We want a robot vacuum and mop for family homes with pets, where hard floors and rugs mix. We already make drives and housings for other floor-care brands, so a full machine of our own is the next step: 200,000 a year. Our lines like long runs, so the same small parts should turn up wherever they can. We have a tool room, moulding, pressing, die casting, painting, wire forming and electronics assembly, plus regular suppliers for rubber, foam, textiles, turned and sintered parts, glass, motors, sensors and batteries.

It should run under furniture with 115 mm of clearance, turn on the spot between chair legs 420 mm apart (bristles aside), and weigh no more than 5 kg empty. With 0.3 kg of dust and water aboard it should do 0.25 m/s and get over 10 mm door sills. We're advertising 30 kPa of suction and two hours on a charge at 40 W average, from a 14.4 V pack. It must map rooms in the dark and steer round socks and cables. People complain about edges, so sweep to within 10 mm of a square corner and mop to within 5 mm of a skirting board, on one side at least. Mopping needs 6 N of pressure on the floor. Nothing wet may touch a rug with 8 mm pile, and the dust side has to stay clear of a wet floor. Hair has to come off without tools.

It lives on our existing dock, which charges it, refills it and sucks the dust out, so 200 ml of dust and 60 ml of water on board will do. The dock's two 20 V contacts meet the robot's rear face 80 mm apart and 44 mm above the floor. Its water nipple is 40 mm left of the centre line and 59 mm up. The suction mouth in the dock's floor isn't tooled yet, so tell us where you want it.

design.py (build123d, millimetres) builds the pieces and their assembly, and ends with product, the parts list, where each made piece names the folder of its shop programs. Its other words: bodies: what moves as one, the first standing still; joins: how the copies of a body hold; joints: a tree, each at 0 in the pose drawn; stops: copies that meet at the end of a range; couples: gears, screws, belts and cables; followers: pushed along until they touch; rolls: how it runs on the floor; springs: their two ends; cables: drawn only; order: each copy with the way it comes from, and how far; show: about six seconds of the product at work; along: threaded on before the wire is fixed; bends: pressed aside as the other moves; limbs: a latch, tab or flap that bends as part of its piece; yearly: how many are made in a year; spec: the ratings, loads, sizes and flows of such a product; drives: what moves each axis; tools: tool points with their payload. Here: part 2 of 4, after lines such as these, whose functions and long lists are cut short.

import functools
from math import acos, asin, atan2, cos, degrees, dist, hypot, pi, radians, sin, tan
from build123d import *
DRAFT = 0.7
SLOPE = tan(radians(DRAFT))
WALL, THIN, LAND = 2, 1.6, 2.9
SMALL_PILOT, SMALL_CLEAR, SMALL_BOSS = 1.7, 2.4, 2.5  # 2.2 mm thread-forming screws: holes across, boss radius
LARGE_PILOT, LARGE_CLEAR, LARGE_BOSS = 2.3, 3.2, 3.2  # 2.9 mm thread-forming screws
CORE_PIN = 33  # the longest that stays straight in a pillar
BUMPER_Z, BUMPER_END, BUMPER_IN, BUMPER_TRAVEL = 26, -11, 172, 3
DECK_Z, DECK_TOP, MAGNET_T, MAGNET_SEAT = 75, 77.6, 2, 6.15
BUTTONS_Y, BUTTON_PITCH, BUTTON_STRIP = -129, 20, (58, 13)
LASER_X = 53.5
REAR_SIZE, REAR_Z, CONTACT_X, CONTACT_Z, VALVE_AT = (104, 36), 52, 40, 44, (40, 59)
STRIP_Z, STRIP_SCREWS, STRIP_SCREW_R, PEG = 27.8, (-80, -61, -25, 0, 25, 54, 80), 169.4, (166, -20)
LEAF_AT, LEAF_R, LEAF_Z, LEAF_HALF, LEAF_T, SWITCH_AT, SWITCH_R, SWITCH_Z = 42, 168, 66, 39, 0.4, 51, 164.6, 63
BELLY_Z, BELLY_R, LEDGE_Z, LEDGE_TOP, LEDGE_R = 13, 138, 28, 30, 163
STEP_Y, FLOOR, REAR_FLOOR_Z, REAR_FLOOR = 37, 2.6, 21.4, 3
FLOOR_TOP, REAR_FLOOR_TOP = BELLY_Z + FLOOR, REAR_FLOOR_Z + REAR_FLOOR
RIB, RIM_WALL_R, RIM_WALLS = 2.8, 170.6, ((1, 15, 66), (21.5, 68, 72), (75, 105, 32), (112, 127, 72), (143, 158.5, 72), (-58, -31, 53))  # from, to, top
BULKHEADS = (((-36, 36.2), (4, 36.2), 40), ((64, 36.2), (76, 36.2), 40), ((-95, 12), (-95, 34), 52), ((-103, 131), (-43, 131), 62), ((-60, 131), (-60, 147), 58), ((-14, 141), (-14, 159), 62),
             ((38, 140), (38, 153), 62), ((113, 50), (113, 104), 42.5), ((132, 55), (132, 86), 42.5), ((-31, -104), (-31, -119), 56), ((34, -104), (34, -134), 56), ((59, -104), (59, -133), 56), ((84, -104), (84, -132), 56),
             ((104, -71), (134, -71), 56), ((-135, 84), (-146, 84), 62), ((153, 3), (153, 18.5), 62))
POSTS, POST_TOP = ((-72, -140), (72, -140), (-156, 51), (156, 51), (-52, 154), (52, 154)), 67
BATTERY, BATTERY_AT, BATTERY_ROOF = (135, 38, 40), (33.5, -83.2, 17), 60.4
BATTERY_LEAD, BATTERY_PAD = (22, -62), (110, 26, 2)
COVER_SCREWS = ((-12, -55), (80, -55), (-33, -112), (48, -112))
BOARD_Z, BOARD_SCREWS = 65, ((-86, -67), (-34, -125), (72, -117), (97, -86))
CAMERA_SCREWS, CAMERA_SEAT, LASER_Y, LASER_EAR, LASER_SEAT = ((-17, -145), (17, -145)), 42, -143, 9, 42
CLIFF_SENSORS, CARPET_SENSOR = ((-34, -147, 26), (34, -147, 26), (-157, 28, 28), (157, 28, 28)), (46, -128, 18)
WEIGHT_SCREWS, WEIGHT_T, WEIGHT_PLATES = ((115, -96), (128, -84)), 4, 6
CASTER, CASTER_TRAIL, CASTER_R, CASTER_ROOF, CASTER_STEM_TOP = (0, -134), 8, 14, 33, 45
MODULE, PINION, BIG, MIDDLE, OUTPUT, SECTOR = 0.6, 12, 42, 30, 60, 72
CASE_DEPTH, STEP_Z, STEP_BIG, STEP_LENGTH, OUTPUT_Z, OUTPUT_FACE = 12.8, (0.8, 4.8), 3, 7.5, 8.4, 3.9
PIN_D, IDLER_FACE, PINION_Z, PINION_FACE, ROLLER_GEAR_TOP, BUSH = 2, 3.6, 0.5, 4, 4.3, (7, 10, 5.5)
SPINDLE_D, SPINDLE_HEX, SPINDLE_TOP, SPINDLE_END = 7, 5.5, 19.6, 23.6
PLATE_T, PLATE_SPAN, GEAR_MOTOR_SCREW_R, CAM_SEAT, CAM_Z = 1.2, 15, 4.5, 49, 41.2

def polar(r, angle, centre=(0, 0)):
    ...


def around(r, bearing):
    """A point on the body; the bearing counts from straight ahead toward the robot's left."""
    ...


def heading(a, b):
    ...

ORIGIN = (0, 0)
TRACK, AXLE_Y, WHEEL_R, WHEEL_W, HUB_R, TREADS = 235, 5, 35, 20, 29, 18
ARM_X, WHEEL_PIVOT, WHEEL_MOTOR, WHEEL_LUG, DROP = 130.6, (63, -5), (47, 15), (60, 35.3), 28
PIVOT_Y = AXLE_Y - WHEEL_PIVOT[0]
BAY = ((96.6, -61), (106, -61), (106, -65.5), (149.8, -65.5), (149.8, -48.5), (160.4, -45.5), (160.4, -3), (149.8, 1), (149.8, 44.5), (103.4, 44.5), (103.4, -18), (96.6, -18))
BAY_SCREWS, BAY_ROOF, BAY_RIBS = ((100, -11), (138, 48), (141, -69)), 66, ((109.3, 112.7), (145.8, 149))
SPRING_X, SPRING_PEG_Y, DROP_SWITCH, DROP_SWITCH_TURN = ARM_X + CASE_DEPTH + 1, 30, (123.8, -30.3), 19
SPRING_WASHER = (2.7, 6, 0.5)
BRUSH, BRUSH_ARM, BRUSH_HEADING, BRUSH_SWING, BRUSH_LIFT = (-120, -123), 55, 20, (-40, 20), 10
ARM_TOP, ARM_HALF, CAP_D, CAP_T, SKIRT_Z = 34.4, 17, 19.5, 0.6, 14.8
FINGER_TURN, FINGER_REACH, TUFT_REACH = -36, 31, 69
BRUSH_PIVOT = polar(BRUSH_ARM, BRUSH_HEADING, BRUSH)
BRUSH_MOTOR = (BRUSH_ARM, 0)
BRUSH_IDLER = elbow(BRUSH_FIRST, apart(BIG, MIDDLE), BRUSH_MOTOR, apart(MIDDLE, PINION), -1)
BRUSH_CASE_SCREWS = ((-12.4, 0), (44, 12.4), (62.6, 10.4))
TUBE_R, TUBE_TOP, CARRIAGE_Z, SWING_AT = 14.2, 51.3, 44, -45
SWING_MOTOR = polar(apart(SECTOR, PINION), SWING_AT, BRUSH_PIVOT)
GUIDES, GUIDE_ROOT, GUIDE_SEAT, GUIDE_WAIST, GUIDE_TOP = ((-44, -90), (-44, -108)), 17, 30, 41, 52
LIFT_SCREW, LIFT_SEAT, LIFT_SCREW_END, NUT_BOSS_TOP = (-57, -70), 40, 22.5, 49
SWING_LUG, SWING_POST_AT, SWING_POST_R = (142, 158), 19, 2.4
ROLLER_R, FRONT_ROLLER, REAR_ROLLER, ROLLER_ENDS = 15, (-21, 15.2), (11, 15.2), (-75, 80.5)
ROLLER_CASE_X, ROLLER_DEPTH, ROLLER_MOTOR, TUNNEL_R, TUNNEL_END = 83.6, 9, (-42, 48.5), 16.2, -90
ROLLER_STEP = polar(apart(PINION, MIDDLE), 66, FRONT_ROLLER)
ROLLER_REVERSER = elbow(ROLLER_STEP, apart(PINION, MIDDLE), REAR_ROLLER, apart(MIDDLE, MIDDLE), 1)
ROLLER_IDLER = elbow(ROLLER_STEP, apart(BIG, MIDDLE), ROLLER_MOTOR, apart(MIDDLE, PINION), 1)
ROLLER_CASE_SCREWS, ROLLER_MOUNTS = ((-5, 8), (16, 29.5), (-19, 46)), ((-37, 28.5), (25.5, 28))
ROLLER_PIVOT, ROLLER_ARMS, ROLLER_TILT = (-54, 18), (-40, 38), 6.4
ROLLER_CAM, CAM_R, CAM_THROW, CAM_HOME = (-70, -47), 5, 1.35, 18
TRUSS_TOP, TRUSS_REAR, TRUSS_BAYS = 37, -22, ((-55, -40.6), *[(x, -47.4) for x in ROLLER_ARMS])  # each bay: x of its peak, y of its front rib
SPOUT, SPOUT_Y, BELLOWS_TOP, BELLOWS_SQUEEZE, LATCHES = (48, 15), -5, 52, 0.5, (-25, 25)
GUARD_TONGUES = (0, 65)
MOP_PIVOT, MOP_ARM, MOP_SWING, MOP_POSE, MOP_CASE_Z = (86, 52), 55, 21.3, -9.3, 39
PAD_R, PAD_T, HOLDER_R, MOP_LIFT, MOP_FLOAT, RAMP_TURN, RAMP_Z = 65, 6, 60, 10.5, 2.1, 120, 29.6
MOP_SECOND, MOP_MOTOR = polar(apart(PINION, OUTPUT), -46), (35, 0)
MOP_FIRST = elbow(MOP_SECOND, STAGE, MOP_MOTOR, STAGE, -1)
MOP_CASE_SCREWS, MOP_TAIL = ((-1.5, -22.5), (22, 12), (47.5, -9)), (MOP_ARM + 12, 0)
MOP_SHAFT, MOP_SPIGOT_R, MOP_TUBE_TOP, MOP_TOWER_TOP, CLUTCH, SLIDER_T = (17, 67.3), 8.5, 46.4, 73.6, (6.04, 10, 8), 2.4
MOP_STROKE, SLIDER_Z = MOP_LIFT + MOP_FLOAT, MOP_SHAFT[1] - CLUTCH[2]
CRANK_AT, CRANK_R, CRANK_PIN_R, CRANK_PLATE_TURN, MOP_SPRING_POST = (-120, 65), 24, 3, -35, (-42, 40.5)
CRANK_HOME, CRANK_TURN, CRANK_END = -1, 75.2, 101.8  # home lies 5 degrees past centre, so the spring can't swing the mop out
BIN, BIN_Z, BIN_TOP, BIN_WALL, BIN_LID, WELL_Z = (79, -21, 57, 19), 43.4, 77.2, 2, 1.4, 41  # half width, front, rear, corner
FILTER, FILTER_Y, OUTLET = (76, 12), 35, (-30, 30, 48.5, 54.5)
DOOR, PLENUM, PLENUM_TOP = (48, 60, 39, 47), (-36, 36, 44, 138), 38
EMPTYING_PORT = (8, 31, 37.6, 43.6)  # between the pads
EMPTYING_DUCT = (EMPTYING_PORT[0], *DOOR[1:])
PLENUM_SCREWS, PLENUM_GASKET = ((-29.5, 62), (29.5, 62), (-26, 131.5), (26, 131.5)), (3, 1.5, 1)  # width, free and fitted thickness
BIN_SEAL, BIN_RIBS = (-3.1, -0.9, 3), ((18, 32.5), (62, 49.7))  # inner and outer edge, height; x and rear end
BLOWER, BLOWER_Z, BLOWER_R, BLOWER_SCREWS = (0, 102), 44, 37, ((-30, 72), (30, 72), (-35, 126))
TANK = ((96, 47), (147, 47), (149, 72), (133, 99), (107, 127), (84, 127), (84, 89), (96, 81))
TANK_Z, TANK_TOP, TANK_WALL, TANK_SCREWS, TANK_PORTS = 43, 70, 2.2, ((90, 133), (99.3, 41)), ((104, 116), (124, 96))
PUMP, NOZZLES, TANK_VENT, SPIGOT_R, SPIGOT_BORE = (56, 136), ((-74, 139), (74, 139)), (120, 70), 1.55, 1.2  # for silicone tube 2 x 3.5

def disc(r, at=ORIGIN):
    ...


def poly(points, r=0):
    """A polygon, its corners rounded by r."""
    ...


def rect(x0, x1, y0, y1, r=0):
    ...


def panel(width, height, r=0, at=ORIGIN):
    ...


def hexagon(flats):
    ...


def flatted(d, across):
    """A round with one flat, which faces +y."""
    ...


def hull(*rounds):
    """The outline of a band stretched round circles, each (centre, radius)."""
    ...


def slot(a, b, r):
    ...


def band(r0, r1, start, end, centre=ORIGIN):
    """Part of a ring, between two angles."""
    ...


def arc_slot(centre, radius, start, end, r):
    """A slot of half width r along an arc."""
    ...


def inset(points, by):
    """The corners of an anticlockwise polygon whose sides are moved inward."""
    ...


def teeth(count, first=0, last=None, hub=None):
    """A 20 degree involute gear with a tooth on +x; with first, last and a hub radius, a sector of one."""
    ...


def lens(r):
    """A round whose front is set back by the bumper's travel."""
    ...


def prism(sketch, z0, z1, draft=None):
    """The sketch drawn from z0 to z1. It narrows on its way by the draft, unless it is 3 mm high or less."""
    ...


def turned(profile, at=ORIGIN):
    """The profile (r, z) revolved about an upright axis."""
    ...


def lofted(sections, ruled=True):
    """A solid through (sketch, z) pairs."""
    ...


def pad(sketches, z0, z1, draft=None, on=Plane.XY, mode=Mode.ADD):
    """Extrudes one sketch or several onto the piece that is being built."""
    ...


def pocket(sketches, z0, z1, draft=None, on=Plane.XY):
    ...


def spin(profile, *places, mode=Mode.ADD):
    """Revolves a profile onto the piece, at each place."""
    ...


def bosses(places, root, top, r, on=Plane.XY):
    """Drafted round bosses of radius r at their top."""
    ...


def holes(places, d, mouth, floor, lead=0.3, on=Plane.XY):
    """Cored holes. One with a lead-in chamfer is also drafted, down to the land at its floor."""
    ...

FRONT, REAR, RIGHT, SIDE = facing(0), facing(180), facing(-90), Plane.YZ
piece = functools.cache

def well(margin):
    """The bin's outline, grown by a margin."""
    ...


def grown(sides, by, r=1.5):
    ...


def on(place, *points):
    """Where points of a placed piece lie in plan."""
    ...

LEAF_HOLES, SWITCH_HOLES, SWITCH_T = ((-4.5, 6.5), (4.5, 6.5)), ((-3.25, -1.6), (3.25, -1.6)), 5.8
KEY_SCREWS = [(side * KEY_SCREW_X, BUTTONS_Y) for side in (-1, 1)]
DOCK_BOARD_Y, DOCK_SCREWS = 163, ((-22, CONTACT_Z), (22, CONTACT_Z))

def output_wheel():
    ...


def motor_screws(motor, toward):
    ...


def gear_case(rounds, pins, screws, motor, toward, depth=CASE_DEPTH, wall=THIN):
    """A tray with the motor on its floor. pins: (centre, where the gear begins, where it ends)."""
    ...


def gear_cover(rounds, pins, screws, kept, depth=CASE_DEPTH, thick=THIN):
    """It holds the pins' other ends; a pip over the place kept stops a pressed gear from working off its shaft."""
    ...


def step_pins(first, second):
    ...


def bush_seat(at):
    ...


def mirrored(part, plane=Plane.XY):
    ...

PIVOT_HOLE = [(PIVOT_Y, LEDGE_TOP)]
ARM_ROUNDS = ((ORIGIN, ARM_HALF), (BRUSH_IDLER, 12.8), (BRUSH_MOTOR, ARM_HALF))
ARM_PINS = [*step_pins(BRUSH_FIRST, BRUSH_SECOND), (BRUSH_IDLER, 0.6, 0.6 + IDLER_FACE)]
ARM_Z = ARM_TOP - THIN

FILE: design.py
@piece
def make_arm_shell():
    def outline(less):
        return hull(*[(at, r - less) for at, r in ARM_ROUNDS])

    with BuildPart() as shell:
        pad(outline(0), CASE_DEPTH, 0.3, 3.5)
        pad(outline(0.8), 0.3, -THIN, 45)
        pocket(outline(2.6), CASE_DEPTH, 0, 2.2)
        for at, start, _ in ARM_PINS:
            bosses([at], 0, start - 0.15, 2.2)
            holes([at], PIN_D - 0.02, start - 0.15, -0.6, 0.2)
        bosses(BRUSH_CASE_SCREWS, 0, CASE_DEPTH, 2.1)
        holes(BRUSH_CASE_SCREWS, SMALL_PILOT, CASE_DEPTH, CASE_DEPTH - 7)
        # the tube that holds the motor is the arm's journal
        end = ARM_Z - TUBE_TOP
        spin([(12.35, -THIN), (TUBE_R, -THIN), (TUBE_R - 0.17, end), (12.55, end)], BRUSH_MOTOR)
        pocket(panel(5, 4, 0, polar(13.4, 0, BRUSH_MOTOR)), end, end + 3)
        holes([BRUSH_MOTOR], 6.5, -THIN, 0, 0.2)
        holes(motor_screws(BRUSH_MOTOR, BRUSH_IDLER), 2.7, 0, -THIN, 0)
        pocket(disc(CAP_D / 2 + 0.1), -THIN, -1.2)
    return shell.part


@piece
def make_arm_cover():
    with BuildPart() as cover:
        gear_cover(ARM_ROUNDS, ARM_PINS, BRUSH_CASE_SCREWS, BRUSH_MOTOR)
        low = ARM_Z - SKIRT_Z
        spin([(15.2, CASE_DEPTH + THIN), (ARM_HALF - 0.25, CASE_DEPTH + THIN), (ARM_HALF - 0.3, low - 1), (ARM_HALF - 0.8, low), (15.3, low)])
        bush_seat(ORIGIN)
    return cover.part


@piece
def make_arm_cap():
    with BuildPart() as cap:
        pad(disc(CAP_D / 2), 0, CAP_T)
    return cap.part


@piece
def make_arm_pad():
    """The ribbed rubber pad on the nose of the arm; built face up, curved about y."""
    def arc(r):
        return FRONT.location * prism(disc(r), -5, 5, 0)

    with BuildPart() as guard:
        pad(panel(21, 5, 1.6), 8, 19, 0)
        add(arc(ARM_HALF + 1.2), mode=Mode.INTERSECT)
        add(arc(ARM_HALF), mode=Mode.SUBTRACT)
        add([prism(Pos(1.6 * k, 0) * Rot(0, 0, -40) * panel(0.55, 4.4), 8, 19, 0).cut(arc(ARM_HALF + 0.85)) for k in range(-5, 6)], mode=Mode.SUBTRACT)
    return guard.part


HUB_Z = (ARM_Z - SPINDLE_END - THIN, SKIRT_Z - 0.4)
FINGER_W, FINGER_ROOT, FINGER_HEAD, TUFT_ROOT = 5, (8.6, 9.8), (1.2, 2.6, 3.4), (1.6, 3, 0, (4, 0))


@piece
def make_brush_hub():
    (low, top), (x, z), (thick, high, half) = HUB_Z, FINGER_ROOT, FINGER_HEAD
    with BuildPart() as hub:
        with BuildSketch(Plane.XZ):
            with BuildLine():
                ThreePointArc((5.5, low), (11.6, low + 2.3), (14.8, top))
                Polyline((14.8, top), (13, top), (10.8, low + 3.8), (6, low + THIN), (0, low + THIN), (0, low), (5.5, low))
            make_face()
        revolve()
        bosses([ORIGIN], low + THIN, ARM_Z - SPINDLE_TOP, 4.8)
        pocket(hexagon(SPINDLE_HEX + 0.06), ARM_Z - SPINDLE_TOP, low + THIN)
        holes([ORIGIN], SMALL_CLEAR, low, low + THIN, 0)
        for k in range(3):
            turn = Rot(0, 0, 120 * k)
            pad(turn * rect(7, 10.1, -half - 1.1, half + 1.1), z - 0.4, z + high)
            pad(turn * rect(9.5, 11.2, -half - 1.1, half + 1.1), z + 1.2, z + high)
            pocket(turn * rect(x, 17, 0.05 - FINGER_W / 2, FINGER_W / 2 - 0.05), top, z, 0.5)
            pocket(turn * rect(x, x + thick + 0.05, -half - 0.05, half + 0.05), z + high, z)  # for the finger's T-head
    return hub.part


@piece
def make_brush_finger():
    """Drawn from the side: x runs outward from the brush's axis, y is the height."""
    (x, z), (thick, high, half) = FINGER_ROOT, FINGER_HEAD
    with BuildPart() as finger:
        with BuildSketch(Plane.XY.offset(-FINGER_W / 2)):
            with BuildLine():
                Polyline((15, z + 3.4), (x, z + 3.4), (x, z), (14.6, z))
                Spline((14.6, z), (18, z - 2), (23, 3.9), (FINGER_REACH, 2.2), tangents=((1, 0), (1, -0.1)))
                Line((FINGER_REACH, 2.2), (FINGER_REACH, 6.2))
                Spline((FINGER_REACH, 6.2), (24.6, 7.4), (19.6, z + 1.3), (15, z + 3.4), tangents=((-1, 0.1), (-1, 0)))
            make_face()
        extrude(amount=FINGER_W)
        pad(rect(x, x + thick, z, z + high), -half, half, 0)  # T-head
        pocket(panel(*TUFT_ROOT), FINGER_REACH, FINGER_REACH - 3, on=SIDE)
    return finger.part


@piece
def make_tuft():
    """A fan of nylon bristles, in the finger's frame."""
    with BuildPart() as tuft:
        pad(panel(*TUFT_ROOT), FINGER_REACH - 3, FINGER_REACH + 1.2, 0, SIDE)
        for k in range(-4, 5):
            rows = [(panel(h, w, 0, (z, k * spread + sweep)), x) for x, z, h, w, spread, sweep in ((FINGER_REACH + 1, 4, 1.4, 0.28, 0.32, 0), (50, 2, 1.3, 0.7, 0.8, 1.4), (TUFT_REACH, 0.8 + abs(k) % 2 * 0.4, 1.2, 1.45, 1.65, 5.5))]
            add(SIDE.location * lofted(rows))
    return tuft.part


def gear_motor_screws(at, turn):
    return [polar(GEAR_MOTOR_SCREW_R, turn + half, at) for half in (0, 180)]


def plate_screws(at, turn=0):
    return [polar(PLATE_SPAN, turn + half, at) for half in (0, 180)]


@piece
def make_carriage():
    """It rises on two posts and carries the brush arm and its swing motor"""
    top = CARRIAGE_Z + WALL
    posts = [BRUSH_HEADING + swing + edge + way * degrees(asin(SWING_POST_R / SWING_POST_AT)) for swing, edge, way in zip(BRUSH_SWING, SWING_LUG, (-1, 1))]
    with BuildPart() as carriage:
        pad(hull((BRUSH_PIVOT, 17.5), (SWING_MOTOR, 8), (GUIDES[1], 4.2), (GUIDES[0], 4.2), (LIFT_SCREW, 6.2)), CARRIAGE_Z, top)
        bosses([BRUSH_PIVOT], CARRIAGE_Z, ARM_TOP + 0.2, 16.2)
        spin([(0, ARM_TOP), (TUBE_R + 0.5, ARM_TOP), (TUBE_R + 0.2, ARM_TOP + 0.6), (TUBE_R + 0.08, top), (0, top)], BRUSH_PIVOT, mode=Mode.SUBTRACT)
        bosses(GUIDES, CARRIAGE_Z, GUIDE_SEAT, 3.8)
        bosses(GUIDES[:1], top, GUIDE_TOP, 3.5)
        for mouth in (GUIDE_SEAT, GUIDE_TOP):
            pocket([disc(2.17, at) for at in GUIDES], mouth, GUIDE_WAIST, 0.55)
        pad([slot(polar(17, a, BRUSH_PIVOT), polar(SWING_POST_AT, a, BRUSH_PIVOT), SWING_POST_R) for a in posts], CARRIAGE_Z, top)
        pad([disc(SWING_POST_R, polar(SWING_POST_AT, a, BRUSH_PIVOT)) for a in posts], top, TUBE_TOP)
        pad(disc(5.8, LIFT_SCREW), top, NUT_BOSS_TOP)
        pocket(Pos(*LIFT_SCREW) * hexagon(6.98), CARRIAGE_Z, CARRIAGE_Z + 3.2, 0)  # nut ISO 4032 M4
        holes([LIFT_SCREW], 4.6, NUT_BOSS_TOP, CARRIAGE_Z + 3.2, 0)
        holes([SWING_MOTOR], 4.2, CARRIAGE_Z, top, 0)
        holes(gear_motor_screws(SWING_MOTOR, SWING_AT + 90), 1.8, CARRIAGE_Z, top, 0)
    return carriage.part


@piece
def make_swing_gear():
    """A sector keyed and bonded to the top of the arm's tube, with a lug that meets the carriage's posts; its +x lies along the arm"""
    with BuildPart() as gear:
        pad(teeth(SECTOR, -19, -3, 16.2), TUBE_TOP - 3, TUBE_TOP)
        pad(disc(16), TUBE_TOP - 3, CARRIAGE_Z + WALL, 2)
        pad(band(15.5, 20, *SWING_LUG), TUBE_TOP, CARRIAGE_Z + WALL + 0.3)
        spin([(0, CARRIAGE_Z + WALL), (TUBE_R + 0.2, CARRIAGE_Z + WALL), (TUBE_R - 0.04, CARRIAGE_Z + WALL + 0.3), (TUBE_R - 0.09, TUBE_TOP), (0, TUBE_TOP)], mode=Mode.SUBTRACT)
        pad(rect(12.7, 14.5, -1.95, 1.95), TUBE_TOP - 3, TUBE_TOP)
    return gear.part


@piece
def make_motor_plate():
    with BuildPart() as plate:
        pad(panel(2 * PLATE_SPAN + 8, 10, 2), 0, PLATE_T)
        holes([ORIGIN], 4.2, 0, PLATE_T, 0)
        holes(gear_motor_screws(ORIGIN, 0), 1.8, 0, PLATE_T, 0)
        holes(plate_screws(ORIGIN), SMALL_CLEAR, 0, PLATE_T, 0)
    return plate.part


# ================================================================ rollers
ROLLER_ROUNDS = ((FRONT_ROLLER, 11.9), (REAR_ROLLER, 11.9), (ROLLER_MOUNTS[1], 4.8), (ROLLER_STEP, 15.5), (ROLLER_MOTOR, 14), (ROLLER_IDLER, 12))
ROLLER_PINS = [(ROLLER_STEP, 0.5, 0.5 + STEP_LENGTH), (ROLLER_REVERSER, 0.9, 0.9 + IDLER_FACE), (ROLLER_IDLER, 4.8, 4.8 + IDLER_FACE)]
REVERSER_PIN_Z = -5.4  # the step gear lies over this idler, so its pin is held at one end
ROLLERS = (FRONT_ROLLER, REAR_ROLLER)
BEARING_Z, SPINDLE_GRIP = (-5, -20), 12
SPLIT_Z, TUNNEL_OPEN = ROLLER_PIVOT[1], ROLLER_CASE_X - THIN


@piece
def make_roller_case():
    with BuildPart() as case:
        gear_case(ROLLER_ROUNDS, ROLLER_PINS, ROLLER_CASE_SCREWS, ROLLER_MOTOR, ROLLER_IDLER, ROLLER_DEPTH)
        spin([(3.6, 0), (4.9, 0), (4.8, 4.3), (3.7, 4.3)], ROLLER_MOTOR)  # keeps the pinion in mesh
        bosses(ROLLERS, -THIN, BEARING_Z[1], 7.9)
        bosses([ROLLER_REVERSER], -THIN, REVERSER_PIN_Z - 1, 2.2)
        holes([ROLLER_REVERSER], PIN_D - 0.02, 0, REVERSER_PIN_Z, 0)
        holes(ROLLERS, 12.98, 0, BEARING_Z[0])  # bearings 686
        holes(ROLLERS, 12.98, BEARING_Z[1], BEARING_Z[1] + 5)
        pocket([disc(5.7, at) for at in ROLLERS], BEARING_Z[0], BEARING_Z[1] + 5)
        holes(ROLLER_MOUNTS, SMALL_CLEAR, 0, -THIN, 0)
    return case.part


@piece
def make_roller_cover():
    with BuildPart() as cover:
        gear_cover(ROLLER_ROUNDS, ROLLER_PINS[::2], ROLLER_CASE_SCREWS, polar(4.5, -90, REAR_ROLLER), ROLLER_DEPTH)
    return cover.part


@piece
def make_roller_gear():
    with BuildPart() as gear:
        pad(teeth(MIDDLE), 0.5, ROLLER_GEAR_TOP, 0)
        pad(disc(4), 0.5, 0)
        pocket(hexagon(4.96), 0, ROLLER_GEAR_TOP, 0)
    return gear.part


@piece
def make_roller_spindle():
    with BuildPart() as spindle:
        pad(hexagon(7), BEARING_Z[1] - SPINDLE_GRIP, BEARING_Z[1], 0)
        pad(disc(3), BEARING_Z[1], 0, 0)
        pad(hexagon(5), 0, ROLLER_GEAR_TOP, 0)
    return spindle.part


CORE_Z = tuple(x - ROLLER_CASE_X for x in ROLLER_ENDS)
CORE_R = (9.2, 10.8)


@piece
def make_roller_core():
    """It tapers to its free end, where hair slides off. With the guard out it pulls off its spindle by hand."""
    (free, driven), (thin, thick) = CORE_Z, CORE_R
    web, floor = BEARING_Z[1] - 0.6, BEARING_Z[1] - SPINDLE_GRIP
    with BuildPart() as core:
        spin([(thick, driven), (thin, free), (thin - 1.4, free), (thin - 2.7, floor - WALL), (0, floor - WALL), (0, web), (5.4, web), (5.6, floor), (8.2, floor), (8.7, driven)])
        pad([Rot(0, 0, 120 * k + 30) * rect(4.5, 9.2, -0.9, 0.9) for k in range(3)], floor, web - 1)
        pocket(hexagon(7.6), web, floor)
        pad([Rot(0, 0, 60 * k) * rect(-0.6, 0.6, 3.48, 4.1) for k in range(6)], floor, web - 1, 0)  # crush ribs
    return core.part


def roller_sleeve(hand, vanes):
    (free, driven), (thin, thick) = CORE_Z, CORE_R
    with BuildPart() as sleeve:
        for k, width in enumerate(vanes):
            blade = Pos(0, 0, free) * Rot(0, 0, 360 * k / len(vanes)) * poly([(thin - 0.5, -width / 2 - 0.3), (ROLLER_R - 0.05, -width / 2), (ROLLER_R - 0.05, width / 2), (thin - 0.5, width / 2 + 0.3)])
            add(Solid.extrude_linear_with_rotation(blade, (0, 0, free), (0, 0, driven - free), hand * 100))
        spin([(0, free), (thin + 1.3, free), (thick + 1.3, driven), (0, driven)])
        spin([(0, free), (thin, free), (thick, driven), (0, driven)], mode=Mode.SUBTRACT)
    return sleeve.part


@piece
def make_front_roller():
    return roller_sleeve(1, (1.2,) * 6)


@piece
def make_rear_roller():
    return roller_sleeve(-1, (1.2, 2.2) * 3)


def tunnel(r, x0, x1):
    return SIDE.location * prism(slot(FRONT_ROLLER, REAR_ROLLER, r), x0, x1, 0)


LATCH_Y = (FRONT_ROLLER[0] - TUNNEL_R - THIN - 0.9, REAR_ROLLER[0] + TUNNEL_R + THIN + 0.9)
STOP_X = TUNNEL_END - 5.2


@piece
def make_roller_housing():
    roof = FRONT_ROLLER[1] + TUNNEL_R
    with BuildPart() as housing:
        add(tunnel(TUNNEL_R + THIN, TUNNEL_END - 1, TUNNEL_OPEN))
        pad(rect(TUNNEL_END - 0.3, 100, -60, 60), SPLIT_Z, 40, mode=Mode.INTERSECT)
        pad([rect(TUNNEL_END - 2, TUNNEL_OPEN, LATCH_Y[0] - 1.4, LATCH_Y[1] + 1.4), rect(STOP_X - 1.4, TUNNEL_END, 0, 8)], SPLIT_Z, SPLIT_Z + WALL)
        pad([panel(18, 5, 1, (x, y + way * 0.9)) for x in LATCHES for y, way in zip(LATCH_Y, (-1, 1))], SPLIT_Z, SPLIT_Z + WALL)
        pad(panel(SPOUT[0] + 3, SPOUT[1] + 3, 4.5, (0, SPOUT_Y)), roof, roof + 4.6, 0.55)
        for y, z in ROLLER_MOUNTS:
            pad(rect(TUNNEL_OPEN - 7.5, TUNNEL_OPEN + 1, y - 2.2, y + 2.2), SPLIT_Z + 1, z + 2.2)
        # pivot arms with their stubs, the fin that the lift cam presses, and a rib that keeps the cam on its shaft
        pad([rect(x - 1.6, x + 1.6, ROLLER_PIVOT[0] - 2.9, TRUSS_REAR) for x in (*ROLLER_ARMS, ROLLER_CAM[0])], SPLIT_Z, TRUSS_TOP)
        pad(rect(ROLLER_CAM[0] - 2, ROLLER_CAM[0] + 2, -58, ROLLER_CAM[1] - CAM_R + CAM_THROW * cos(radians(CAM_HOME)) + 0.23), SPLIT_Z, CAM_Z + 5)
        pad(rect(ROLLER_CAM[0] - 1.6, ROLLER_CAM[0] + 1.6, -55, ROLLER_CAM[1] + 1.5), SPLIT_Z, CAM_Z - 1.6)
        for x, way in zip(ROLLER_ARMS, (1, -1)):
            pad(disc(2.9, ROLLER_PIVOT), x - way * 1.4, x + way * 8.5, 0, SIDE)
        # a truss of ribs carries the cam's torque along the open tunnel
        feet = (ROLLER_CAM[0], ROLLER_ARMS[0], 0, ROLLER_ARMS[1])
        for x0, x1, (peak, front) in zip(feet, feet[1:], TRUSS_BAYS):
            corners = ((x0, front), (x1, front), (peak, TRUSS_REAR))
            add(prism(hull(*[(at, WALL / 2) for at in corners]), SPLIT_Z, TRUSS_TOP).cut(prism(poly(inset(corners, 0.7), 1), TRUSS_TOP, SPLIT_Z)))
        add(tunnel(TUNNEL_R, TUNNEL_END, 100) & prism(rect(TUNNEL_END + 1.4, 110, -60, 60), SPLIT_Z, 40), mode=Mode.SUBTRACT)
        pocket(rect(TUNNEL_OPEN, 100, -60, 60), SPLIT_Z, 40, 0)
        pocket(panel(*SPOUT, 3, (0, SPOUT_Y)), roof - 1, roof + 4.6)
        pocket([panel(13, 2.9, 0, (x, y + way * 0.1)) for x in LATCHES for y, way in zip(LATCH_Y, (-1, 1))], SPLIT_Z, SPLIT_Z + WALL)
        pocket([panel(5, 2.4, 0, (x, y + way * 0.35)) for x in GUARD_TONGUES for y, way in zip(LATCH_Y, (-1, 1))], SPLIT_Z, SPLIT_Z + WALL)
        holes(ROLLER_MOUNTS, SMALL_PILOT, TUNNEL_OPEN, TUNNEL_OPEN - 6, on=SIDE)
    return housing.part


GUARD_Z = 3.4


@piece
def make_roller_guard():
    with BuildPart() as guard:
        add(tunnel(TUNNEL_R + THIN, TUNNEL_END - 1, TUNNEL_OPEN - 0.3))
        pad(rect(TUNNEL_END - 0.3, 100, -60, 60), FRONT_ROLLER[1], GUARD_Z, mode=Mode.INTERSECT)
        pad(rect(TUNNEL_END - 0.3, TUNNEL_OPEN - 0.3, LATCH_Y[0] + 0.9, LATCH_Y[1] - 0.9), FRONT_ROLLER[1], SPLIT_Z)
        # plain tongues hold each rail sideways; between them it springs inward with its latches
        barb = ((0.65, SPLIT_Z + WALL + 0.05), (2.1, SPLIT_Z + WALL + 0.05), (2.1, SPLIT_Z + 2.7))
        for y, way in zip(LATCH_Y, (-1, 1)):
            for places, half, nose in ((LATCHES, 6.2, barb), (GUARD_TONGUES, 2, ())):
                profile = poly([(y + way * u, z) for u, z in ((-2, 11), (0.7, 14), *nose, (0.6, SPLIT_Z + 6), (-0.5, SPLIT_Z + 6), (-0.7, SPLIT_Z), (-2, SPLIT_Z))])
                add([SIDE.location * prism(profile, x - 7, x + 7, 0) & prism(rect(x - half, x + half, -60, 60), 10, 25) for x in places])
        room = tunnel(TUNNEL_R, TUNNEL_END, 100).fuse(prism(rect(TUNNEL_END, 100, FRONT_ROLLER[0] - TUNNEL_R, REAR_ROLLER[0] + TUNNEL_R), FRONT_ROLLER[1], SPLIT_Z))
        add(room & prism(rect(TUNNEL_END + 1.4, 110, -60, 60), SPLIT_Z, 0), mode=Mode.SUBTRACT)
        add(prism(rect(ROLLER_ENDS[0] - 3, ROLLER_ENDS[0] - 1.2, -60, 60), GUARD_Z, 12) & tunnel(TUNNEL_R + 0.6, -100, 0))  # keeps the rollers on their spindles
    return guard.part


def folds(wall):
    """The inside of the bellows, grown by a wall."""
    roof = FRONT_ROLLER[1] + TUNNEL_R + THIN
    rows = ((0, roof), (0, roof + 3.5), (3, roof + 7.5), (0.5, roof + 11.5), (3, roof + 15.5), (1.2, BELLOWS_TOP + BELLOWS_SQUEEZE))
    return lofted([(panel(SPOUT[0] + 2.9 + 2 * (out + wall), SPOUT[1] + 2.9 + 2 * (out + wall), 4.45 + out + wall, (0, SPOUT_Y)), z) for out, z in rows])


@piece
def make_bellows():
    with BuildPart() as bellows:
        add(folds(1.1))
        add(folds(0), mode=Mode.SUBTRACT)
    return bellows.part


@piece
def make_pivot_cap():
    with BuildPart() as cap:
        pad(rect(-10.6, 3.2, -5, 5, 1.5), 0, WALL)
        holes([ORIGIN], SMALL_CLEAR, 0, WALL, 0)
    return cap.part


@piece
def make_lift_cam():
    """An eccentric; its arm stops against the pillars of the motor plate."""
    with BuildPart() as cam:
        pad([disc(CAM_R, (0, CAM_THROW)), slot(ORIGIN, (PLATE_SPAN + 1, 0), 2)], 0, 3)
        pad(disc(2.9), 3, 5.8)
        pocket(flatted(2.97, 2.47), 0, 5.8, 0)
    return cam.part


# ================================================================ mops
MOP_ROUNDS = ((ORIGIN, 21), (MOP_CASE_SCREWS[0], 4.4), (MOP_SECOND, 15.5), (MOP_FIRST, 15.5), ((MOP_ARM, 0), 6), (MOP_MOTOR, 14.5))
MOP_PINS, MOP_NOSE_R, MOP_NOSE_END = step_pins(MOP_FIRST, MOP_SECOND), 5.5, 14.8


def sunk(z):
    """A height above the floor, in the mop gear case's frame."""
    return MOP_CASE_Z - z

@piece
def make_mop_case():
    with BuildPart() as case:
        gear_case(MOP_ROUNDS, MOP_PINS, [], MOP_MOTOR, MOP_FIRST)
        holes(MOP_CASE_SCREWS, SMALL_CLEAR, -THIN, 0, 0)
        bosses([(MOP_ARM, 0)], 0, CASE_DEPTH, 5)
        pocket(disc(3.7, (MOP_ARM, 0)), CASE_DEPTH, -THIN, 0.55)
        top = sunk(MOP_TOWER_TOP)
        spin([(0, -1), (13.8, -1), (13.7, -8.2), (9.9, -8.2), (9.5, top), (0, top)])
        pad(panel(24.4, 7.2, 1.5), -8.2, top)
        spin([(0, 0), (12.3, 0), (11.99, -1.6), (11.99, -6.6), (10.6, -6.6), (10.6, -7), (8.2, -7), (7.95, top + THIN), (0, top + THIN)], mode=Mode.SUBTRACT)  # bearing 6802
        pocket(panel(20.6, 3.9), -7, top + THIN)  # grooves for the slider's lugs
    return case.part


@piece
def make_mop_cover():
    with BuildPart() as cover:
        gear_cover(MOP_ROUNDS, MOP_PINS, [], MOP_MOTOR)
        under = CASE_DEPTH + THIN
        pad(hull(((MOP_ARM, 0), 5.5), (MOP_TAIL, 3.6)), CASE_DEPTH, under)
        bosses([MOP_TAIL], CASE_DEPTH, sunk(34), SMALL_BOSS)
        holes([MOP_TAIL], SMALL_PILOT, sunk(34), CASE_DEPTH - 0.5)
        holes([(MOP_ARM, 0)], 7.5, under, CASE_DEPTH, 0)
        bosses(MOP_CASE_SCREWS, CASE_DEPTH, 0, 2.1)
        holes(MOP_CASE_SCREWS, SMALL_PILOT, 0, 7)
        spin([(6.7, under), (MOP_SPIGOT_R, under), (MOP_SPIGOT_R, sunk(REAR_FLOOR_Z) - 0.2), (6.7, sunk(REAR_FLOOR_Z) - 0.2)])
        pad(disc(7.4), CASE_DEPTH, 12.45)
        holes([ORIGIN], 2 * MOP_NOSE_R + 0.2, 12.45, under)
    return cover.part


CROSS_PIN = (2.5, 12)
RAMP_LEAD, RAMP_END = MOP_STROKE * 360 / RAMP_TURN, 17


@piece
def make_right_mop_gear():
    """Two ramps inside its tube lift the shaft's cross pin when the motor runs backward."""
    top = sunk(MOP_TUBE_TOP)

    def section(half, angle, lean):
        floor = sunk(RAMP_Z + RAMP_LEAD * angle / 360)
        return Rot(0, 0, half + angle) * Wire.make_polygon([(3, 0, floor), (6.2, 0, floor), (6.42, lean, top - 1), (3, lean, top - 1)])

    with BuildPart() as gear:
        output_wheel()
        spin([(0, OUTPUT_Z), (8.3, OUTPUT_Z), (8.1, -1.6), (7.5, -1.6), (7.5, -1.6 - LAND), (7.35, top), (0, top)])
        pad(disc(MOP_NOSE_R), 12.3, MOP_NOSE_END)
        spin([(0, MOP_NOSE_END), (3.06, MOP_NOSE_END), (3.06, 11.9), (4.2, 11.6), (4.45, top), (0, top)], mode=Mode.SUBTRACT)
        steps = [(-RAMP_END + k * (RAMP_TURN + 2 * RAMP_END) / 16, 0.03 * (k - 8)) for k in range(17)]
        add([Solid.make_loft([section(half, angle, lean) for angle, lean in steps]) for half in (0, 180)], mode=Mode.SUBTRACT)
    return gear.part


@piece
def make_left_mop_gear():
    """The pads turn against each other, so the ramps are of the other hand."""
    return mirrored(make_right_mop_gear(), Plane.XZ)


PIN_Z = RAMP_Z + MOP_STROKE + 2.25


@piece
def make_mop_shaft():
    low, top = MOP_SHAFT
    with BuildPart() as shaft:
        pad(hexagon(5), low, low + 7, 0)
        pad(disc(2.99), low + 7, top, 0)
        holes([(0, PIN_Z)], CROSS_PIN[0] - 0.02, -4, 4, 0, SIDE)
    return shaft.part


@piece
def make_slider():
    """It rides on the shaft's end under the spring and holds the one-way clutch; two lugs keep it from turning."""
    with BuildPart() as slider:
        pad([disc(7.8), panel(19.8, 3.2, 0.5)], 0, SLIDER_T)
        pad(disc(6.4), SLIDER_T, CLUTCH[2] + 1.8)
        holes([ORIGIN], CLUTCH[1] - 0.06, 0, CLUTCH[2], 0.2)  # one-way clutch 6 x 10 x 8
    return slider.part


@piece
def make_mop_holder():
    z = MOP_LIFT + PAD_T
    with BuildPart() as holder:
        spin([(0, z - 2), (4.5, z - 2), (4.5, z), (17.4, z), (17.5, z - 3.5), (18.9, z - 3.5), (19, z), (HOLDER_R, z), (HOLDER_R - 0.1, z + 3.4), (HOLDER_R - 0.7, z + 4), (HOLDER_R - 2.2, z + 4), (HOLDER_R - 2.4, z + 1.8),
              (4.7, z + 1.8), (4.6, MOP_SHAFT[0] + 6.8), (0, MOP_SHAFT[0] + 6.8)])
        pocket([band(r0, r1, 360 * k / n + gap, 360 * (k + 1) / n - gap) for r0, r1, n, gap in ((25, 39, 10, 4.5), (41.5, 56, 20, 1.8)) for k in range(n)], z, z + 1.8, 2)
        pad([Rot(0, 0, 36 * k) * rect(4.4, HOLDER_R - 1.5, -0.8, 0.8) for k in range(10)], z + 1.8, z + 4, 2)
        pocket(hexagon(5.2), MOP_SHAFT[0] + 6.8, MOP_SHAFT[0], 0.55)
        holes([ORIGIN], MAGNET_SEAT, z - 2, MOP_SHAFT[0], 0.2)
    return holder.part


PAD_OUTLINE = [polar(PAD_R - k % 2, 2.5 * k) for k in range(144)]
PAD_HOLE_R = 18.5


@piece
def make_mop_pad():
    with BuildPart() as cloth:
        pad(poly(PAD_OUTLINE), 0, PAD_T, 0)
        holes([ORIGIN], 2 * PAD_HOLE_R, 0, PAD_T, 0)
    return cloth.part


@piece
def make_mop_crank():
    """Its tail stops against the pillars of the motor plate."""
    pillar = degrees(asin((SMALL_BOSS + 0.1) / PLATE_SPAN))
    with BuildPart() as crank:
        pad([hull((ORIGIN, 4.2), ((CRANK_R, 0), CRANK_PIN_R)), band(3, PLATE_SPAN + 2, CRANK_PLATE_TURN + 180 + pillar - CRANK_HOME, CRANK_PLATE_TURN + 360 - pillar - CRANK_END)], 0, 3)
        pad(disc(2.9), 3, 5.8)
        pad(disc(CRANK_PIN_R - 0.01, (CRANK_R, 0)), 0, -4.5)
        pocket(disc(1.4, (CRANK_R, 0)), 3, -3)
        pocket(flatted(2.97, 2.47), 0, 5.8, 0)
    return crank.part


# ================================================================ chassis
def underside(lift=0.0):
    """All that lies under the chassis floor, or under a layer that high inside it. The floor steps up over the mops."""
    back, step = 0.3 * lift, WALL * lift / FLOOR
    bowl = turned([(0, -20), (260, -20), (260, LEDGE_Z + lift), (LEDGE_R - back, LEDGE_Z + lift), (BELLY_R - back, BELLY_Z + lift), (0, BELLY_Z + lift)])
    return (bowl & prism(rect(-270, 270, -270, STEP_Y + step + 0.9), -20, 40)).fuse(prism(rect(-270, 270, STEP_Y - step - 0.4, 270), -20, REAR_FLOOR_Z + REAR_FLOOR * lift / FLOOR))


def mop_centre(side, swing):
    return polar(MOP_ARM, 90 + side * swing, (side * MOP_PIVOT[0], MOP_PIVOT[1]))


def both(points):
    return [(side * x, y) for side in (-1, 1) for x, y in points]


def pillars(places, top, root=BELLY_Z, large=False):
    """Tall screw bosses, cored from below."""
    r, pilot, deep = (LARGE_BOSS, LARGE_PILOT, 9.4) if large else (SMALL_BOSS, SMALL_PILOT, 7.05)
    bosses(places, root, top, r)
    holes(places, pilot, top, top - deep)
    if top - deep - 1.2 > root + 3:
        pocket([disc(r - 1.1 + (top - root) * SLOPE, at) for at in places], root, min(top - deep - 1.2, root + CORE_PIN))


BRUSH_POCKET = ((-66, -125), (-72, -113), (-90, -108), (-90, -94), (-108, -66.8), (-132, -66.8), (-139, -78), (-170, -95), (-150, -175), (-122, -172))
CAP_SCREWS = [(x + way * 12.6, ROLLER_PIVOT[0]) for x, way in zip(ROLLER_ARMS, (1, -1))]
CAP_Z = SPLIT_Z + 3
LASER_SCREWS = both([(LASER_X - LASER_EAR, LASER_Y), (LASER_X + LASER_EAR, LASER_Y)])
MOP_TOP = MOP_CASE_Z + THIN
CLIFF = (8, 14, 8)


@piece
def make_chassis():
    bays = [inset(BAY, by) for by in (0, 1.7)]
    long, wide, _ = BATTERY
    with BuildPart() as chassis:
        pad(lens(171.3), BELLY_Z, LEDGE_TOP, 0)
        add(underside(FLOOR), mode=Mode.INTERSECT)
        # wells for the wheels, the battery and the caster
        pad([poly([(side * x, y) for x, y in inset(BAY, -0.25)]) for side in (-1, 1)], BELLY_Z, LEDGE_TOP)
        pad(panel(long + 6.4, wide + 6.4, 3, BATTERY_AT), BELLY_Z, BATTERY_ROOF)
        bosses([CASTER], BELLY_Z, CASTER_ROOF + WALL, 26.5)
        bosses([CASTER], CASTER_ROOF, CASTER_STEM_TOP, 5.6)
        # the duct from the bin's door to the emptying port, and the blower's plenum, which is its rear wall
        pad(grown(EMPTYING_DUCT, 4.5), BELLY_Z, WELL_Z - 0.2)
        pocket(grown(EMPTYING_DUCT, 2.6), WELL_Z, REAR_FLOOR_TOP)
        pocket(grown(PLENUM, 0.2, 6.2), WELL_Z, PLENUM_TOP - PLENUM_GASKET[2])
        pad(grown(PLENUM, 0, 6), REAR_FLOOR_Z, PLENUM_TOP - PLENUM_GASKET[2])
        pocket(grown(PLENUM, -WALL, 4), PLENUM_TOP - PLENUM_GASKET[2], REAR_FLOOR_TOP)
        # pockets for the floor sensors and the pump
        for x, y, z in CLIFF_SENSORS:
            pad(panel(CLIFF[0] + 3.4, CLIFF[1] + 3.4, 1, (x, y)), BELLY_Z, z + 5)
        bosses([CARPET_SENSOR], BELLY_Z, CARPET_SENSOR[2] + 6, 8.5)
        bosses([PUMP], REAR_FLOOR_Z, REAR_FLOOR_TOP + 10, 10.4)
        bosses(NOZZLES, REAR_FLOOR_Z, 32, SPIGOT_R)
        bosses([CRANK_AT], REAR_FLOOR_Z, CAM_Z - 0.9, 1.7)  # keeps the crank on its shaft
        # cradles and down stop of the roller housing
        for x, way in zip(ROLLER_ARMS, (1, -1)):
            pad([rect(x + way * 1.9, x + way * 9, ROLLER_PIVOT[0] + side * 3, ROLLER_PIVOT[0] + side * 5.2) for side in (-1, 1)], FLOOR_TOP, CAP_Z)
            pocket(rect(x - way * 1.8, x + way * 9.4, ROLLER_PIVOT[0] - 3, ROLLER_PIVOT[0] + 3), FLOOR_TOP, SPLIT_Z - 3)
        pad(panel(3, 8, 0, (STOP_X, 4)), FLOOR_TOP, SPLIT_Z)
        # rim walls and bulkheads
        add([prism(band(r - RIB, r, start, end), REAR_FLOOR_Z, top, 0.55) for start, end, top in RIM_WALLS for r in [RIM_WALL_R if start > 0 else LEDGE_R + 1.6]])
        add([prism(slot(a, b, RIB / 2), BELLY_Z, top, 0.55) for a, b, top in BULKHEADS])
        # screw posts and pillars
        bosses(POSTS, BELLY_Z, POST_TOP, 5)
        pocket([disc(3.9, at) for at in POSTS], BELLY_Z, POST_TOP - WALL)
        holes(POSTS, LARGE_CLEAR, POST_TOP, POST_TOP - WALL, 0)
        pad([slot(at, polar(3, way, at), 2.6) for at, way in zip(both(BAY_SCREWS), (180, -90, 90, 0, -90, 90))] + [rect(96.6, 104, -62.6, -60.4)], BELLY_Z, LEDGE_TOP)
        pillars(both(BAY_SCREWS), LEDGE_TOP, large=True)
        pillars(WEIGHT_SCREWS, LEDGE_TOP + 2, large=True)
        pillars(BOARD_SCREWS[:3], BOARD_Z)
        pillars(BOARD_SCREWS[3:], BOARD_Z, BATTERY_ROOF - 1)
        pillars(CAMERA_SCREWS, CAMERA_SEAT, CASTER_ROOF + 1)
        pillars(LASER_SCREWS, LASER_SEAT)
        pillars(plate_screws(LIFT_SCREW), LIFT_SEAT)
        pillars(plate_screws(ROLLER_CAM), CAM_SEAT)
        pillars(plate_screws(CRANK_AT, CRANK_PLATE_TURN), CAM_SEAT, REAR_FLOOR_Z)
        pillars(CAP_SCREWS, CAP_Z)
        pillars(PLENUM_SCREWS, PLENUM_TOP, REAR_FLOOR_Z)
        pillars(TANK_SCREWS, TANK_TOP, REAR_FLOOR_Z)
        pillars([MOP_SPRING_POST], 34, REAR_FLOOR_Z)
        pad([disc(5.5, at) for at in both([MOP_PIVOT])] + [disc(11, mop_centre(1, MOP_SWING))], REAR_FLOOR_TOP - 0.5, MOP_CASE_Z - CASE_DEPTH - THIN)
        pillars([MOP_PIVOT], MOP_TOP, REAR_FLOOR_Z, True)
        pillars([(-MOP_PIVOT[0], MOP_PIVOT[1])], MOP_TOP + 0.2, REAR_FLOOR_Z, True)
        bosses(GUIDES, BELLY_Z, GUIDE_SEAT, 3.8)
        holes(GUIDES, 3.92, GUIDE_SEAT, GUIDE_ROOT, 0.2)
        pocket([disc(2.3, at) for at in GUIDES], BELLY_Z, GUIDE_ROOT - 2)
        bosses(COVER_SCREWS, BELLY_Z, BELLY_Z + 10, LARGE_BOSS)
        holes(COVER_SCREWS, LARGE_PILOT, BELLY_Z, BELLY_Z + 8.6)
        # rooms open to the floor
        pocket(panel(long + 2.2, wide + 2.2, 1.5, BATTERY_AT), BELLY_Z, BATTERY_ROOF - WALL)
        pocket(panel(12, 12, 2, BATTERY_LEAD), BATTERY_ROOF, BATTERY_ROOF - 8)
        pocket(disc(24.8, CASTER), BELLY_Z, CASTER_ROOF)
        pocket(disc(3.75, CASTER), CASTER_ROOF, CASTER_STEM_TOP)
        pocket([poly([(side * x, y) for x, y in bays[1]]) for side in (-1, 1)], LEDGE_TOP, BELLY_Z)
        pad([rect(side * x0, side * x1, -64.6, PIVOT_Y + 4) for side in (-1, 1) for x0, x1 in BAY_RIBS], BELLY_Z, LEDGE_TOP)
        for side in (-1, 1):
            holes(PIVOT_HOLE, 4.1, side * 108.2, side * 148.8, 0, SIDE)
        pocket(rect(TUNNEL_END - 3.5, 96.4, -42.6, STEP_Y - 2.6, 2), FLOOR_TOP + 3, BELLY_Z, 0)
        pocket(poly(BRUSH_POCKET), LEDGE_TOP + 1, BELLY_Z, 0)
        pocket(rect(*EMPTYING_PORT, 1.5), REAR_FLOOR_TOP, REAR_FLOOR_Z)
        for x, y, z in CLIFF_SENSORS:
            pocket(panel(CLIFF[0] + 0.15, CLIFF[1] + 0.15, 0, (x, y)), z + 5, z + 2, 0)
            pocket(panel(CLIFF[0] - 2, CLIFF[1] - 2, 1, (x, y)), BELLY_Z, z + 2)
        holes([CARPET_SENSOR], 14.15, CARPET_SENSOR[2] + 6, CARPET_SENSOR[2] + 3)
        pocket(disc(6.2, CARPET_SENSOR), BELLY_Z, CARPET_SENSOR[2] + 3)
        pocket(disc(8.9, PUMP), REAR_FLOOR_TOP + 10, REAR_FLOOR_TOP)
        pad([Pos(*PUMP) * Rot(0, 0, 60 * k) * rect(8.46, 9.3, -0.6, 0.6) for k in range(6)], REAR_FLOOR_TOP, REAR_FLOOR_TOP + 3)
        holes(NOZZLES, SPIGOT_BORE, REAR_FLOOR_Z, 32)
        # the left mop's seat, the right mop's arc, and the slots for the bumper's pegs (the left one guides) and bosses
        swing = MOP_SWING - degrees(0.2 / MOP_ARM)
        pocket([arc_slot((-MOP_PIVOT[0], MOP_PIVOT[1]), MOP_ARM, 90 - swing, 90 + swing, MOP_SPIGOT_R + 0.2), disc(MOP_SPIGOT_R + 0.2, mop_centre(1, MOP_SWING))], REAR_FLOOR_TOP + 1, REAR_FLOOR_Z)
        pocket([slot((x, y + 0.1), (x, y + BUMPER_TRAVEL - 0.1), r) for (x, y), r in zip(both([PEG]), (2.3, 1.6))], LEDGE_TOP, LEDGE_Z)
        pocket([hull(((x, y + BUMPER_TRAVEL), 2.8), ((x, y - 24), 2.8), ((x * 1.03, y * 1.03 + 1), 4)) for x, y in [around(STRIP_SCREW_R, a) for a in STRIP_SCREWS]], LEDGE_TOP, LEDGE_Z)
        add(underside(), mode=Mode.SUBTRACT)
        # bosses that cover the points of the housings' outer screws
        bosses(both(BAY_SCREWS[2:]), LEDGE_Z - 1, 19.4, 2.6)
        holes(both(BAY_SCREWS[2:]), LARGE_PILOT, LEDGE_TOP, LEDGE_TOP - 9.4)
    return chassis.part


@piece
def make_bottom_cover():
    with BuildPart() as cover:
        pad(poly([(-42, -47), (94, -47), (94, -60), (105, -67), (105, -108), (92, -118), (-42, -118)], 3), BELLY_Z - WALL, LEDGE_Z, 0)
        add(underside(), mode=Mode.INTERSECT)
        add(underside(-WALL), mode=Mode.SUBTRACT)
        pocket(disc(25.5, CASTER), BELLY_Z - 2, BELLY_Z + 1)
        pad([panel(1.6, 32, 0, (x, BATTERY_AT[1])) for x in range(-20, 81, 20)], BELLY_Z, BATTERY_AT[2])
        holes(COVER_SCREWS, LARGE_CLEAR, BELLY_Z - WALL, BELLY_Z, 0)
    return cover.part


WEIGHT_OUTLINE = ((107, -76), (140, -76), (121, -106), (107, -106))


@piece
def make_counterweight():
    with BuildPart() as plate:
        pad(poly(WEIGHT_OUTLINE, 2), 0, WEIGHT_T, 0)
        holes(WEIGHT_SCREWS, 4, 0, WEIGHT_T, 0)
    return plate.part


@piece
def make_bumper_spring():
    """A leaf whose two tips press on the inside of the bumper."""
    with BuildPart() as leaf:
        pad(rect(-8, 8, 2, 10), -LEAF_T, 0)
        holes(LEAF_HOLES, SMALL_CLEAR, -LEAF_T, 0, 0)
        pad(band(2 - LEAF_T, 2, 90, 180, (2, -2)), -8, 8, 0, SIDE)
        pad([rect(-8, 8, -4, -2), rect(-LEAF_HALF, LEAF_HALF, -11, -4)], -LEAF_T, 0, on=FRONT)
    return leaf.part


# ================================================================ air and water
FLAP_PEGS = ((-14, SPOUT_Y + 10.6), (14, SPOUT_Y + 10.6))
TOWER_TOP, FINGER_WELLS = BELLOWS_TOP + BIN_WALL, ((-42, 10), (42, 10))


@piece
def make_bin():
    floor = BIN_Z + BIN_WALL
    with BuildPart() as box:
        pad(well(0.4), BIN_TOP, BIN_Z)
        pocket(well(0.4 - BIN_WALL), BIN_TOP, floor)
        pad(panel(SPOUT[0] + 16.6, SPOUT[1] + 16.2, 6, (0, SPOUT_Y - 0.1)), floor, TOWER_TOP)
        pocket(panel(SPOUT[0] + 13.6, SPOUT[1] + 12.4, 4.5, (0, SPOUT_Y)), BIN_Z, BELLOWS_TOP)
        # side walls of the clean chamber, with the grooves that the filter slides into
        for side in (-1, 1):
            x = side * FILTER[0] / 2
            pad([rect(x - side * 0.2, x + side * 1.8, FILTER_Y - 1.9, BIN[2] - 0.2), rect(x - side * 3, x + side, FILTER_Y - 1.9, FILTER_Y + 0.1), rect(x - side * 3, x + side, FILTER_Y + FILTER[1] - 0.1, FILTER_Y + FILTER[1] + 1.9)], floor, BIN_TOP, 0.55)
        add(prism(well(0.4 - BIN_WALL), BIN_TOP, BIN_TOP - BIN_SEAL[2], DRAFT) & prism(rect(-60, 60, BIN[2] + BIN_SEAL[0] - 1.3, 70), BIN_TOP, BIN_TOP - BIN_SEAL[2]), mode=Mode.SUBTRACT)  # for the lid's lip
        pocket(panel(*SPOUT, 3, (0, SPOUT_Y)), TOWER_TOP, BELLOWS_TOP)
        pocket([grown(OUTLET, 0), grown(DOOR, 0)], floor, BIN_Z)
        pad([disc(1.25, at) for at in FLAP_PEGS], TOWER_TOP, TOWER_TOP + 2)
    return box.part


@piece
def make_bin_lid():
    inner, _, high = BIN_SEAL
    with BuildPart() as lid:
        pad(well(0.4), BIN_TOP, BIN_TOP + BIN_LID)
        pad(well(inner), BIN_TOP, BIN_TOP - high)
        pocket(well(inner - 1.2), BIN_TOP - high, BIN_TOP)
        pad([rect(x - 0.6, x + 0.6, BIN[1] + 3.5, end) for x, end in both(BIN_RIBS)], BIN_TOP, BIN_TOP - 6)
        pad([panel(17, 29, 5.5, at) for at in FINGER_WELLS], BIN_TOP, BIN_TOP - 10)
        pocket([panel(14.2, 26.2, 4, at) for at in FINGER_WELLS], BIN_TOP + BIN_LID, BIN_TOP - 10 + BIN_LID)
    return lid.part


@piece
def make_bin_seal():
    """A foam band round the lid's lip, which the bin's wall squeezes by a third."""
    inner, outer, high = BIN_SEAL
    with BuildPart() as seal:
        pad(well(outer), 0, high)
        pocket(well(inner), 0, high)
    return seal.part


FLAP = (-SPOUT[0] / 2 - 3, SPOUT[0] / 2 + 3, SPOUT_Y - SPOUT[1] / 2 - 2.5, SPOUT_Y + 14.6)


@piece
def make_inlet_flap():
    with BuildPart() as flap:
        pad(rect(*FLAP, 2), 0, 1)
        holes(FLAP_PEGS, 2.6, 0, 1, 0)
    return flap.part


@piece
def make_emptying_door():
    with BuildPart() as door:
        pad(grown(DOOR, 2), 0, 1)
    return door.part


@piece
def make_duct_cover():
    top = PLENUM_TOP + WALL
    with BuildPart() as cover:
        pad([grown(PLENUM, 0, 6), *[disc(4, at) for at in BLOWER_SCREWS]], PLENUM_TOP, top)
        pad(grown(OUTLET, 2, 2.5), top, BIN_Z - 1.4)
        pad(((grown(PLENUM, 0, 6) - grown(PLENUM, -THIN, 6 - THIN)) & grown(EMPTYING_DUCT, 4.5)).faces()[0], top, WELL_Z - 0.2)  # closes the emptying duct
        bosses(BLOWER_SCREWS, top, BLOWER_Z + 2, SMALL_BOSS)
        holes(BLOWER_SCREWS, SMALL_PILOT, BLOWER_Z + 2, top)
        pocket(grown(OUTLET, -0.2), BIN_Z - 1.4, PLENUM_TOP)
        holes([BLOWER], 30, top, PLENUM_TOP, 0)
        holes(PLENUM_SCREWS, SMALL_CLEAR, top, PLENUM_TOP, 0)
    return cover.part


@piece
def make_duct_gasket():
    with BuildPart() as gasket:
        pad(grown(OUTLET, 2, 2.5), 0, 2)
        pocket(grown(OUTLET, -1, 1), 0, 2)
    return gasket.part


@piece
def make_plenum_gasket():
    wide, thick, _ = PLENUM_GASKET
    with BuildPart() as gasket:
        pad(grown(PLENUM, 0, 6), 0, thick)
        pocket(grown(PLENUM, -wide, 6 - wide), 0, thick)
    return gasket.part


@piece
def make_battery_pad():
    with BuildPart() as cushion:
        pad(panel(*BATTERY_PAD[:2], 2), 0, BATTERY_PAD[2])
    return cushion.part


BLOWER_RING = (15, 24, 6)


@piece
def make_blower_ring():
    inner, outer, thick = BLOWER_RING
    with BuildPart() as ring:
        spin([(inner, 0), (outer, 0), (outer, thick), (inner, thick)])
    return ring.part


@piece
def make_tank():
    floor = TANK_Z + TANK_WALL
    with BuildPart() as tank:
        pad(poly(TANK, 4), TANK_TOP, TANK_Z)
        pocket(poly(inset(TANK, TANK_WALL), 2.2), TANK_TOP, floor)
        bosses(TANK_PORTS, TANK_Z, TANK_Z - 6, SPIGOT_R)
        holes(TANK_PORTS, SPIGOT_BORE, floor, TANK_Z - 6)
    return tank.part


@piece
def make_tank_lid():
    with BuildPart() as lid:
        pad([poly(TANK, 4), *[slot(at, (at[0] + 2, at[1] + way * 8), 3.2) for at, way in zip(TANK_SCREWS, (-1, 1))]], TANK_TOP, TANK_TOP + THIN)
        pad(poly(inset(TANK, TANK_WALL + 0.1), 2.1), TANK_TOP, TANK_TOP - 1.5)
        pocket(poly(inset(TANK, TANK_WALL + 1.2), 1), TANK_TOP - 1.5, TANK_TOP)
        holes(TANK_SCREWS, SMALL_CLEAR, TANK_TOP, TANK_TOP + THIN, 0)
        holes([TANK_VENT], 1, TANK_TOP, TANK_TOP + THIN, 0)
    return lid.part


CONTACT = ((0, -6), (1.7, -6), (2, -5.6), (2, 0), (4.2, 0), (4.2, 1.3), (3.6, 1.8), (0, 1.8))


@piece
def make_contact():
    with BuildPart() as stud:
        spin(CONTACT)
    return stud.part


# ================================================================ circuit boards
MAIN_OUTLINE = ((-103, -62), (-103, -100), (-66, -130), (-42, -143), (42, -143), (78, -122), (108, -98), (108, -68), (52, -68), (44, -84), (33, -101), (33, -113), (-33, -113), (-33, -101), (-44, -84), (-53, -79), (-53, -62))
KEY_OUTLINE = ((-39, BUTTONS_Y - 6), (39, BUTTONS_Y - 6), (39, BUTTONS_Y + 13), (-39, BUTTONS_Y + 13))
DOCK_OUTLINE = ((-26, CONTACT_Z - 6.5), (26, CONTACT_Z - 6.5), (26, CONTACT_Z + 8), (-26, CONTACT_Z + 8))

POWER_PEGS = [(x, -73.325) for x in (59.05, 63.75, 76.65, 81.35)]  # of the two Micro-Fit 3.0 headers
KEY_SOCKET, DOCK_SOCKETS = ((39, BUTTONS_Y + 8), 0), (((13, CONTACT_Z + 8), 90), ((-11, CONTACT_Z + 8), 90))
SOCKETS = {  # edge of the main board, and distance along it
    "right wheel": (0, 8), "wall sensor": (0, 20.5), "speaker": (0, 30), "right bumper": (1, 11), "side brush": (1, 22), "lidar": (1, 40), "right laser": (2, 20), "right cliff": (3, 7), "keys": (3, 63), "camera": (3, 42),
    "left cliff": (3, 77), "left laser": (4, 8), "carpet": (4, 17.5), "left bumper": (5, 10), "left rear": (5, 25.6), "left wheel": (6, 11), "dock": (7, 7), "roller": (7, 16.6), "battery": (7, 29), "blower": (7, 46.6),
    "roller lift": (16, 6), "right rear": (16, 21.6),
}


def socket(name):
    """The mouth of a socket on the main board, and the angle at which it faces out."""
    edge, along = SOCKETS[name]
    a, b = MAIN_OUTLINE[edge], MAIN_OUTLINE[(edge + 1) % len(MAIN_OUTLINE)]
    return polar(along, heading(a, b), a), heading(a, b) - 90


def circuit_board(outline, screws, thick, pegs=()):
    with BuildPart() as board:
        pad(poly(outline, 1), 0, thick)
        holes(screws, SMALL_CLEAR, 0, thick, 0)
        holes(pegs, 3, 0, thick, 0)
    return board.part


@piece
def make_main_board():
    return circuit_board(MAIN_OUTLINE, BOARD_SCREWS, 1.6, POWER_PEGS)


@piece
def make_key_board():
    return circuit_board(KEY_OUTLINE, KEY_SCREWS, 1.2)


@piece
def make_dock_board():
    return circuit_board(DOCK_OUTLINE, DOCK_SCREWS, 1.6)


# ================================================================ coil springs
WHEEL_SPRING = dict(wire=0.8, outer=6.8, active_coils=50, free_length=52)  # 6.5 N at the tyre
MOP_SPRING = dict(wire=0.9, outer=15, active_coils=5, free_length=28)  # with the pad's weight, 4 N on the floor
ARM_SPRING = dict(wire=0.6, outer=6.6, active_coils=24, free_length=26)


def mop_place(side):
    swing = MOP_SWING if side > 0 else MOP_POSE
    return Pos(*mop_centre(side, swing), MOP_CASE_Z) * Rot(0, 0, side * swing - 90) * Rot(180, 0, 0)


MOP_HOOK = on(mop_place(-1), MOP_TAIL)[0]
WHEEL_HOOK_Y = AXLE_Y - WHEEL_LUG[0] + 3.5
WHEEL_SPRING["fitted_length"] = round(SPRING_PEG_Y - SPRING_WASHER[1] / 2 - WHEEL_HOOK_Y, 1)
MOP_SPRING["fitted_length"] = round(MOP_TOWER_TOP - THIN - SLIDER_Z - SLIDER_T, 1)
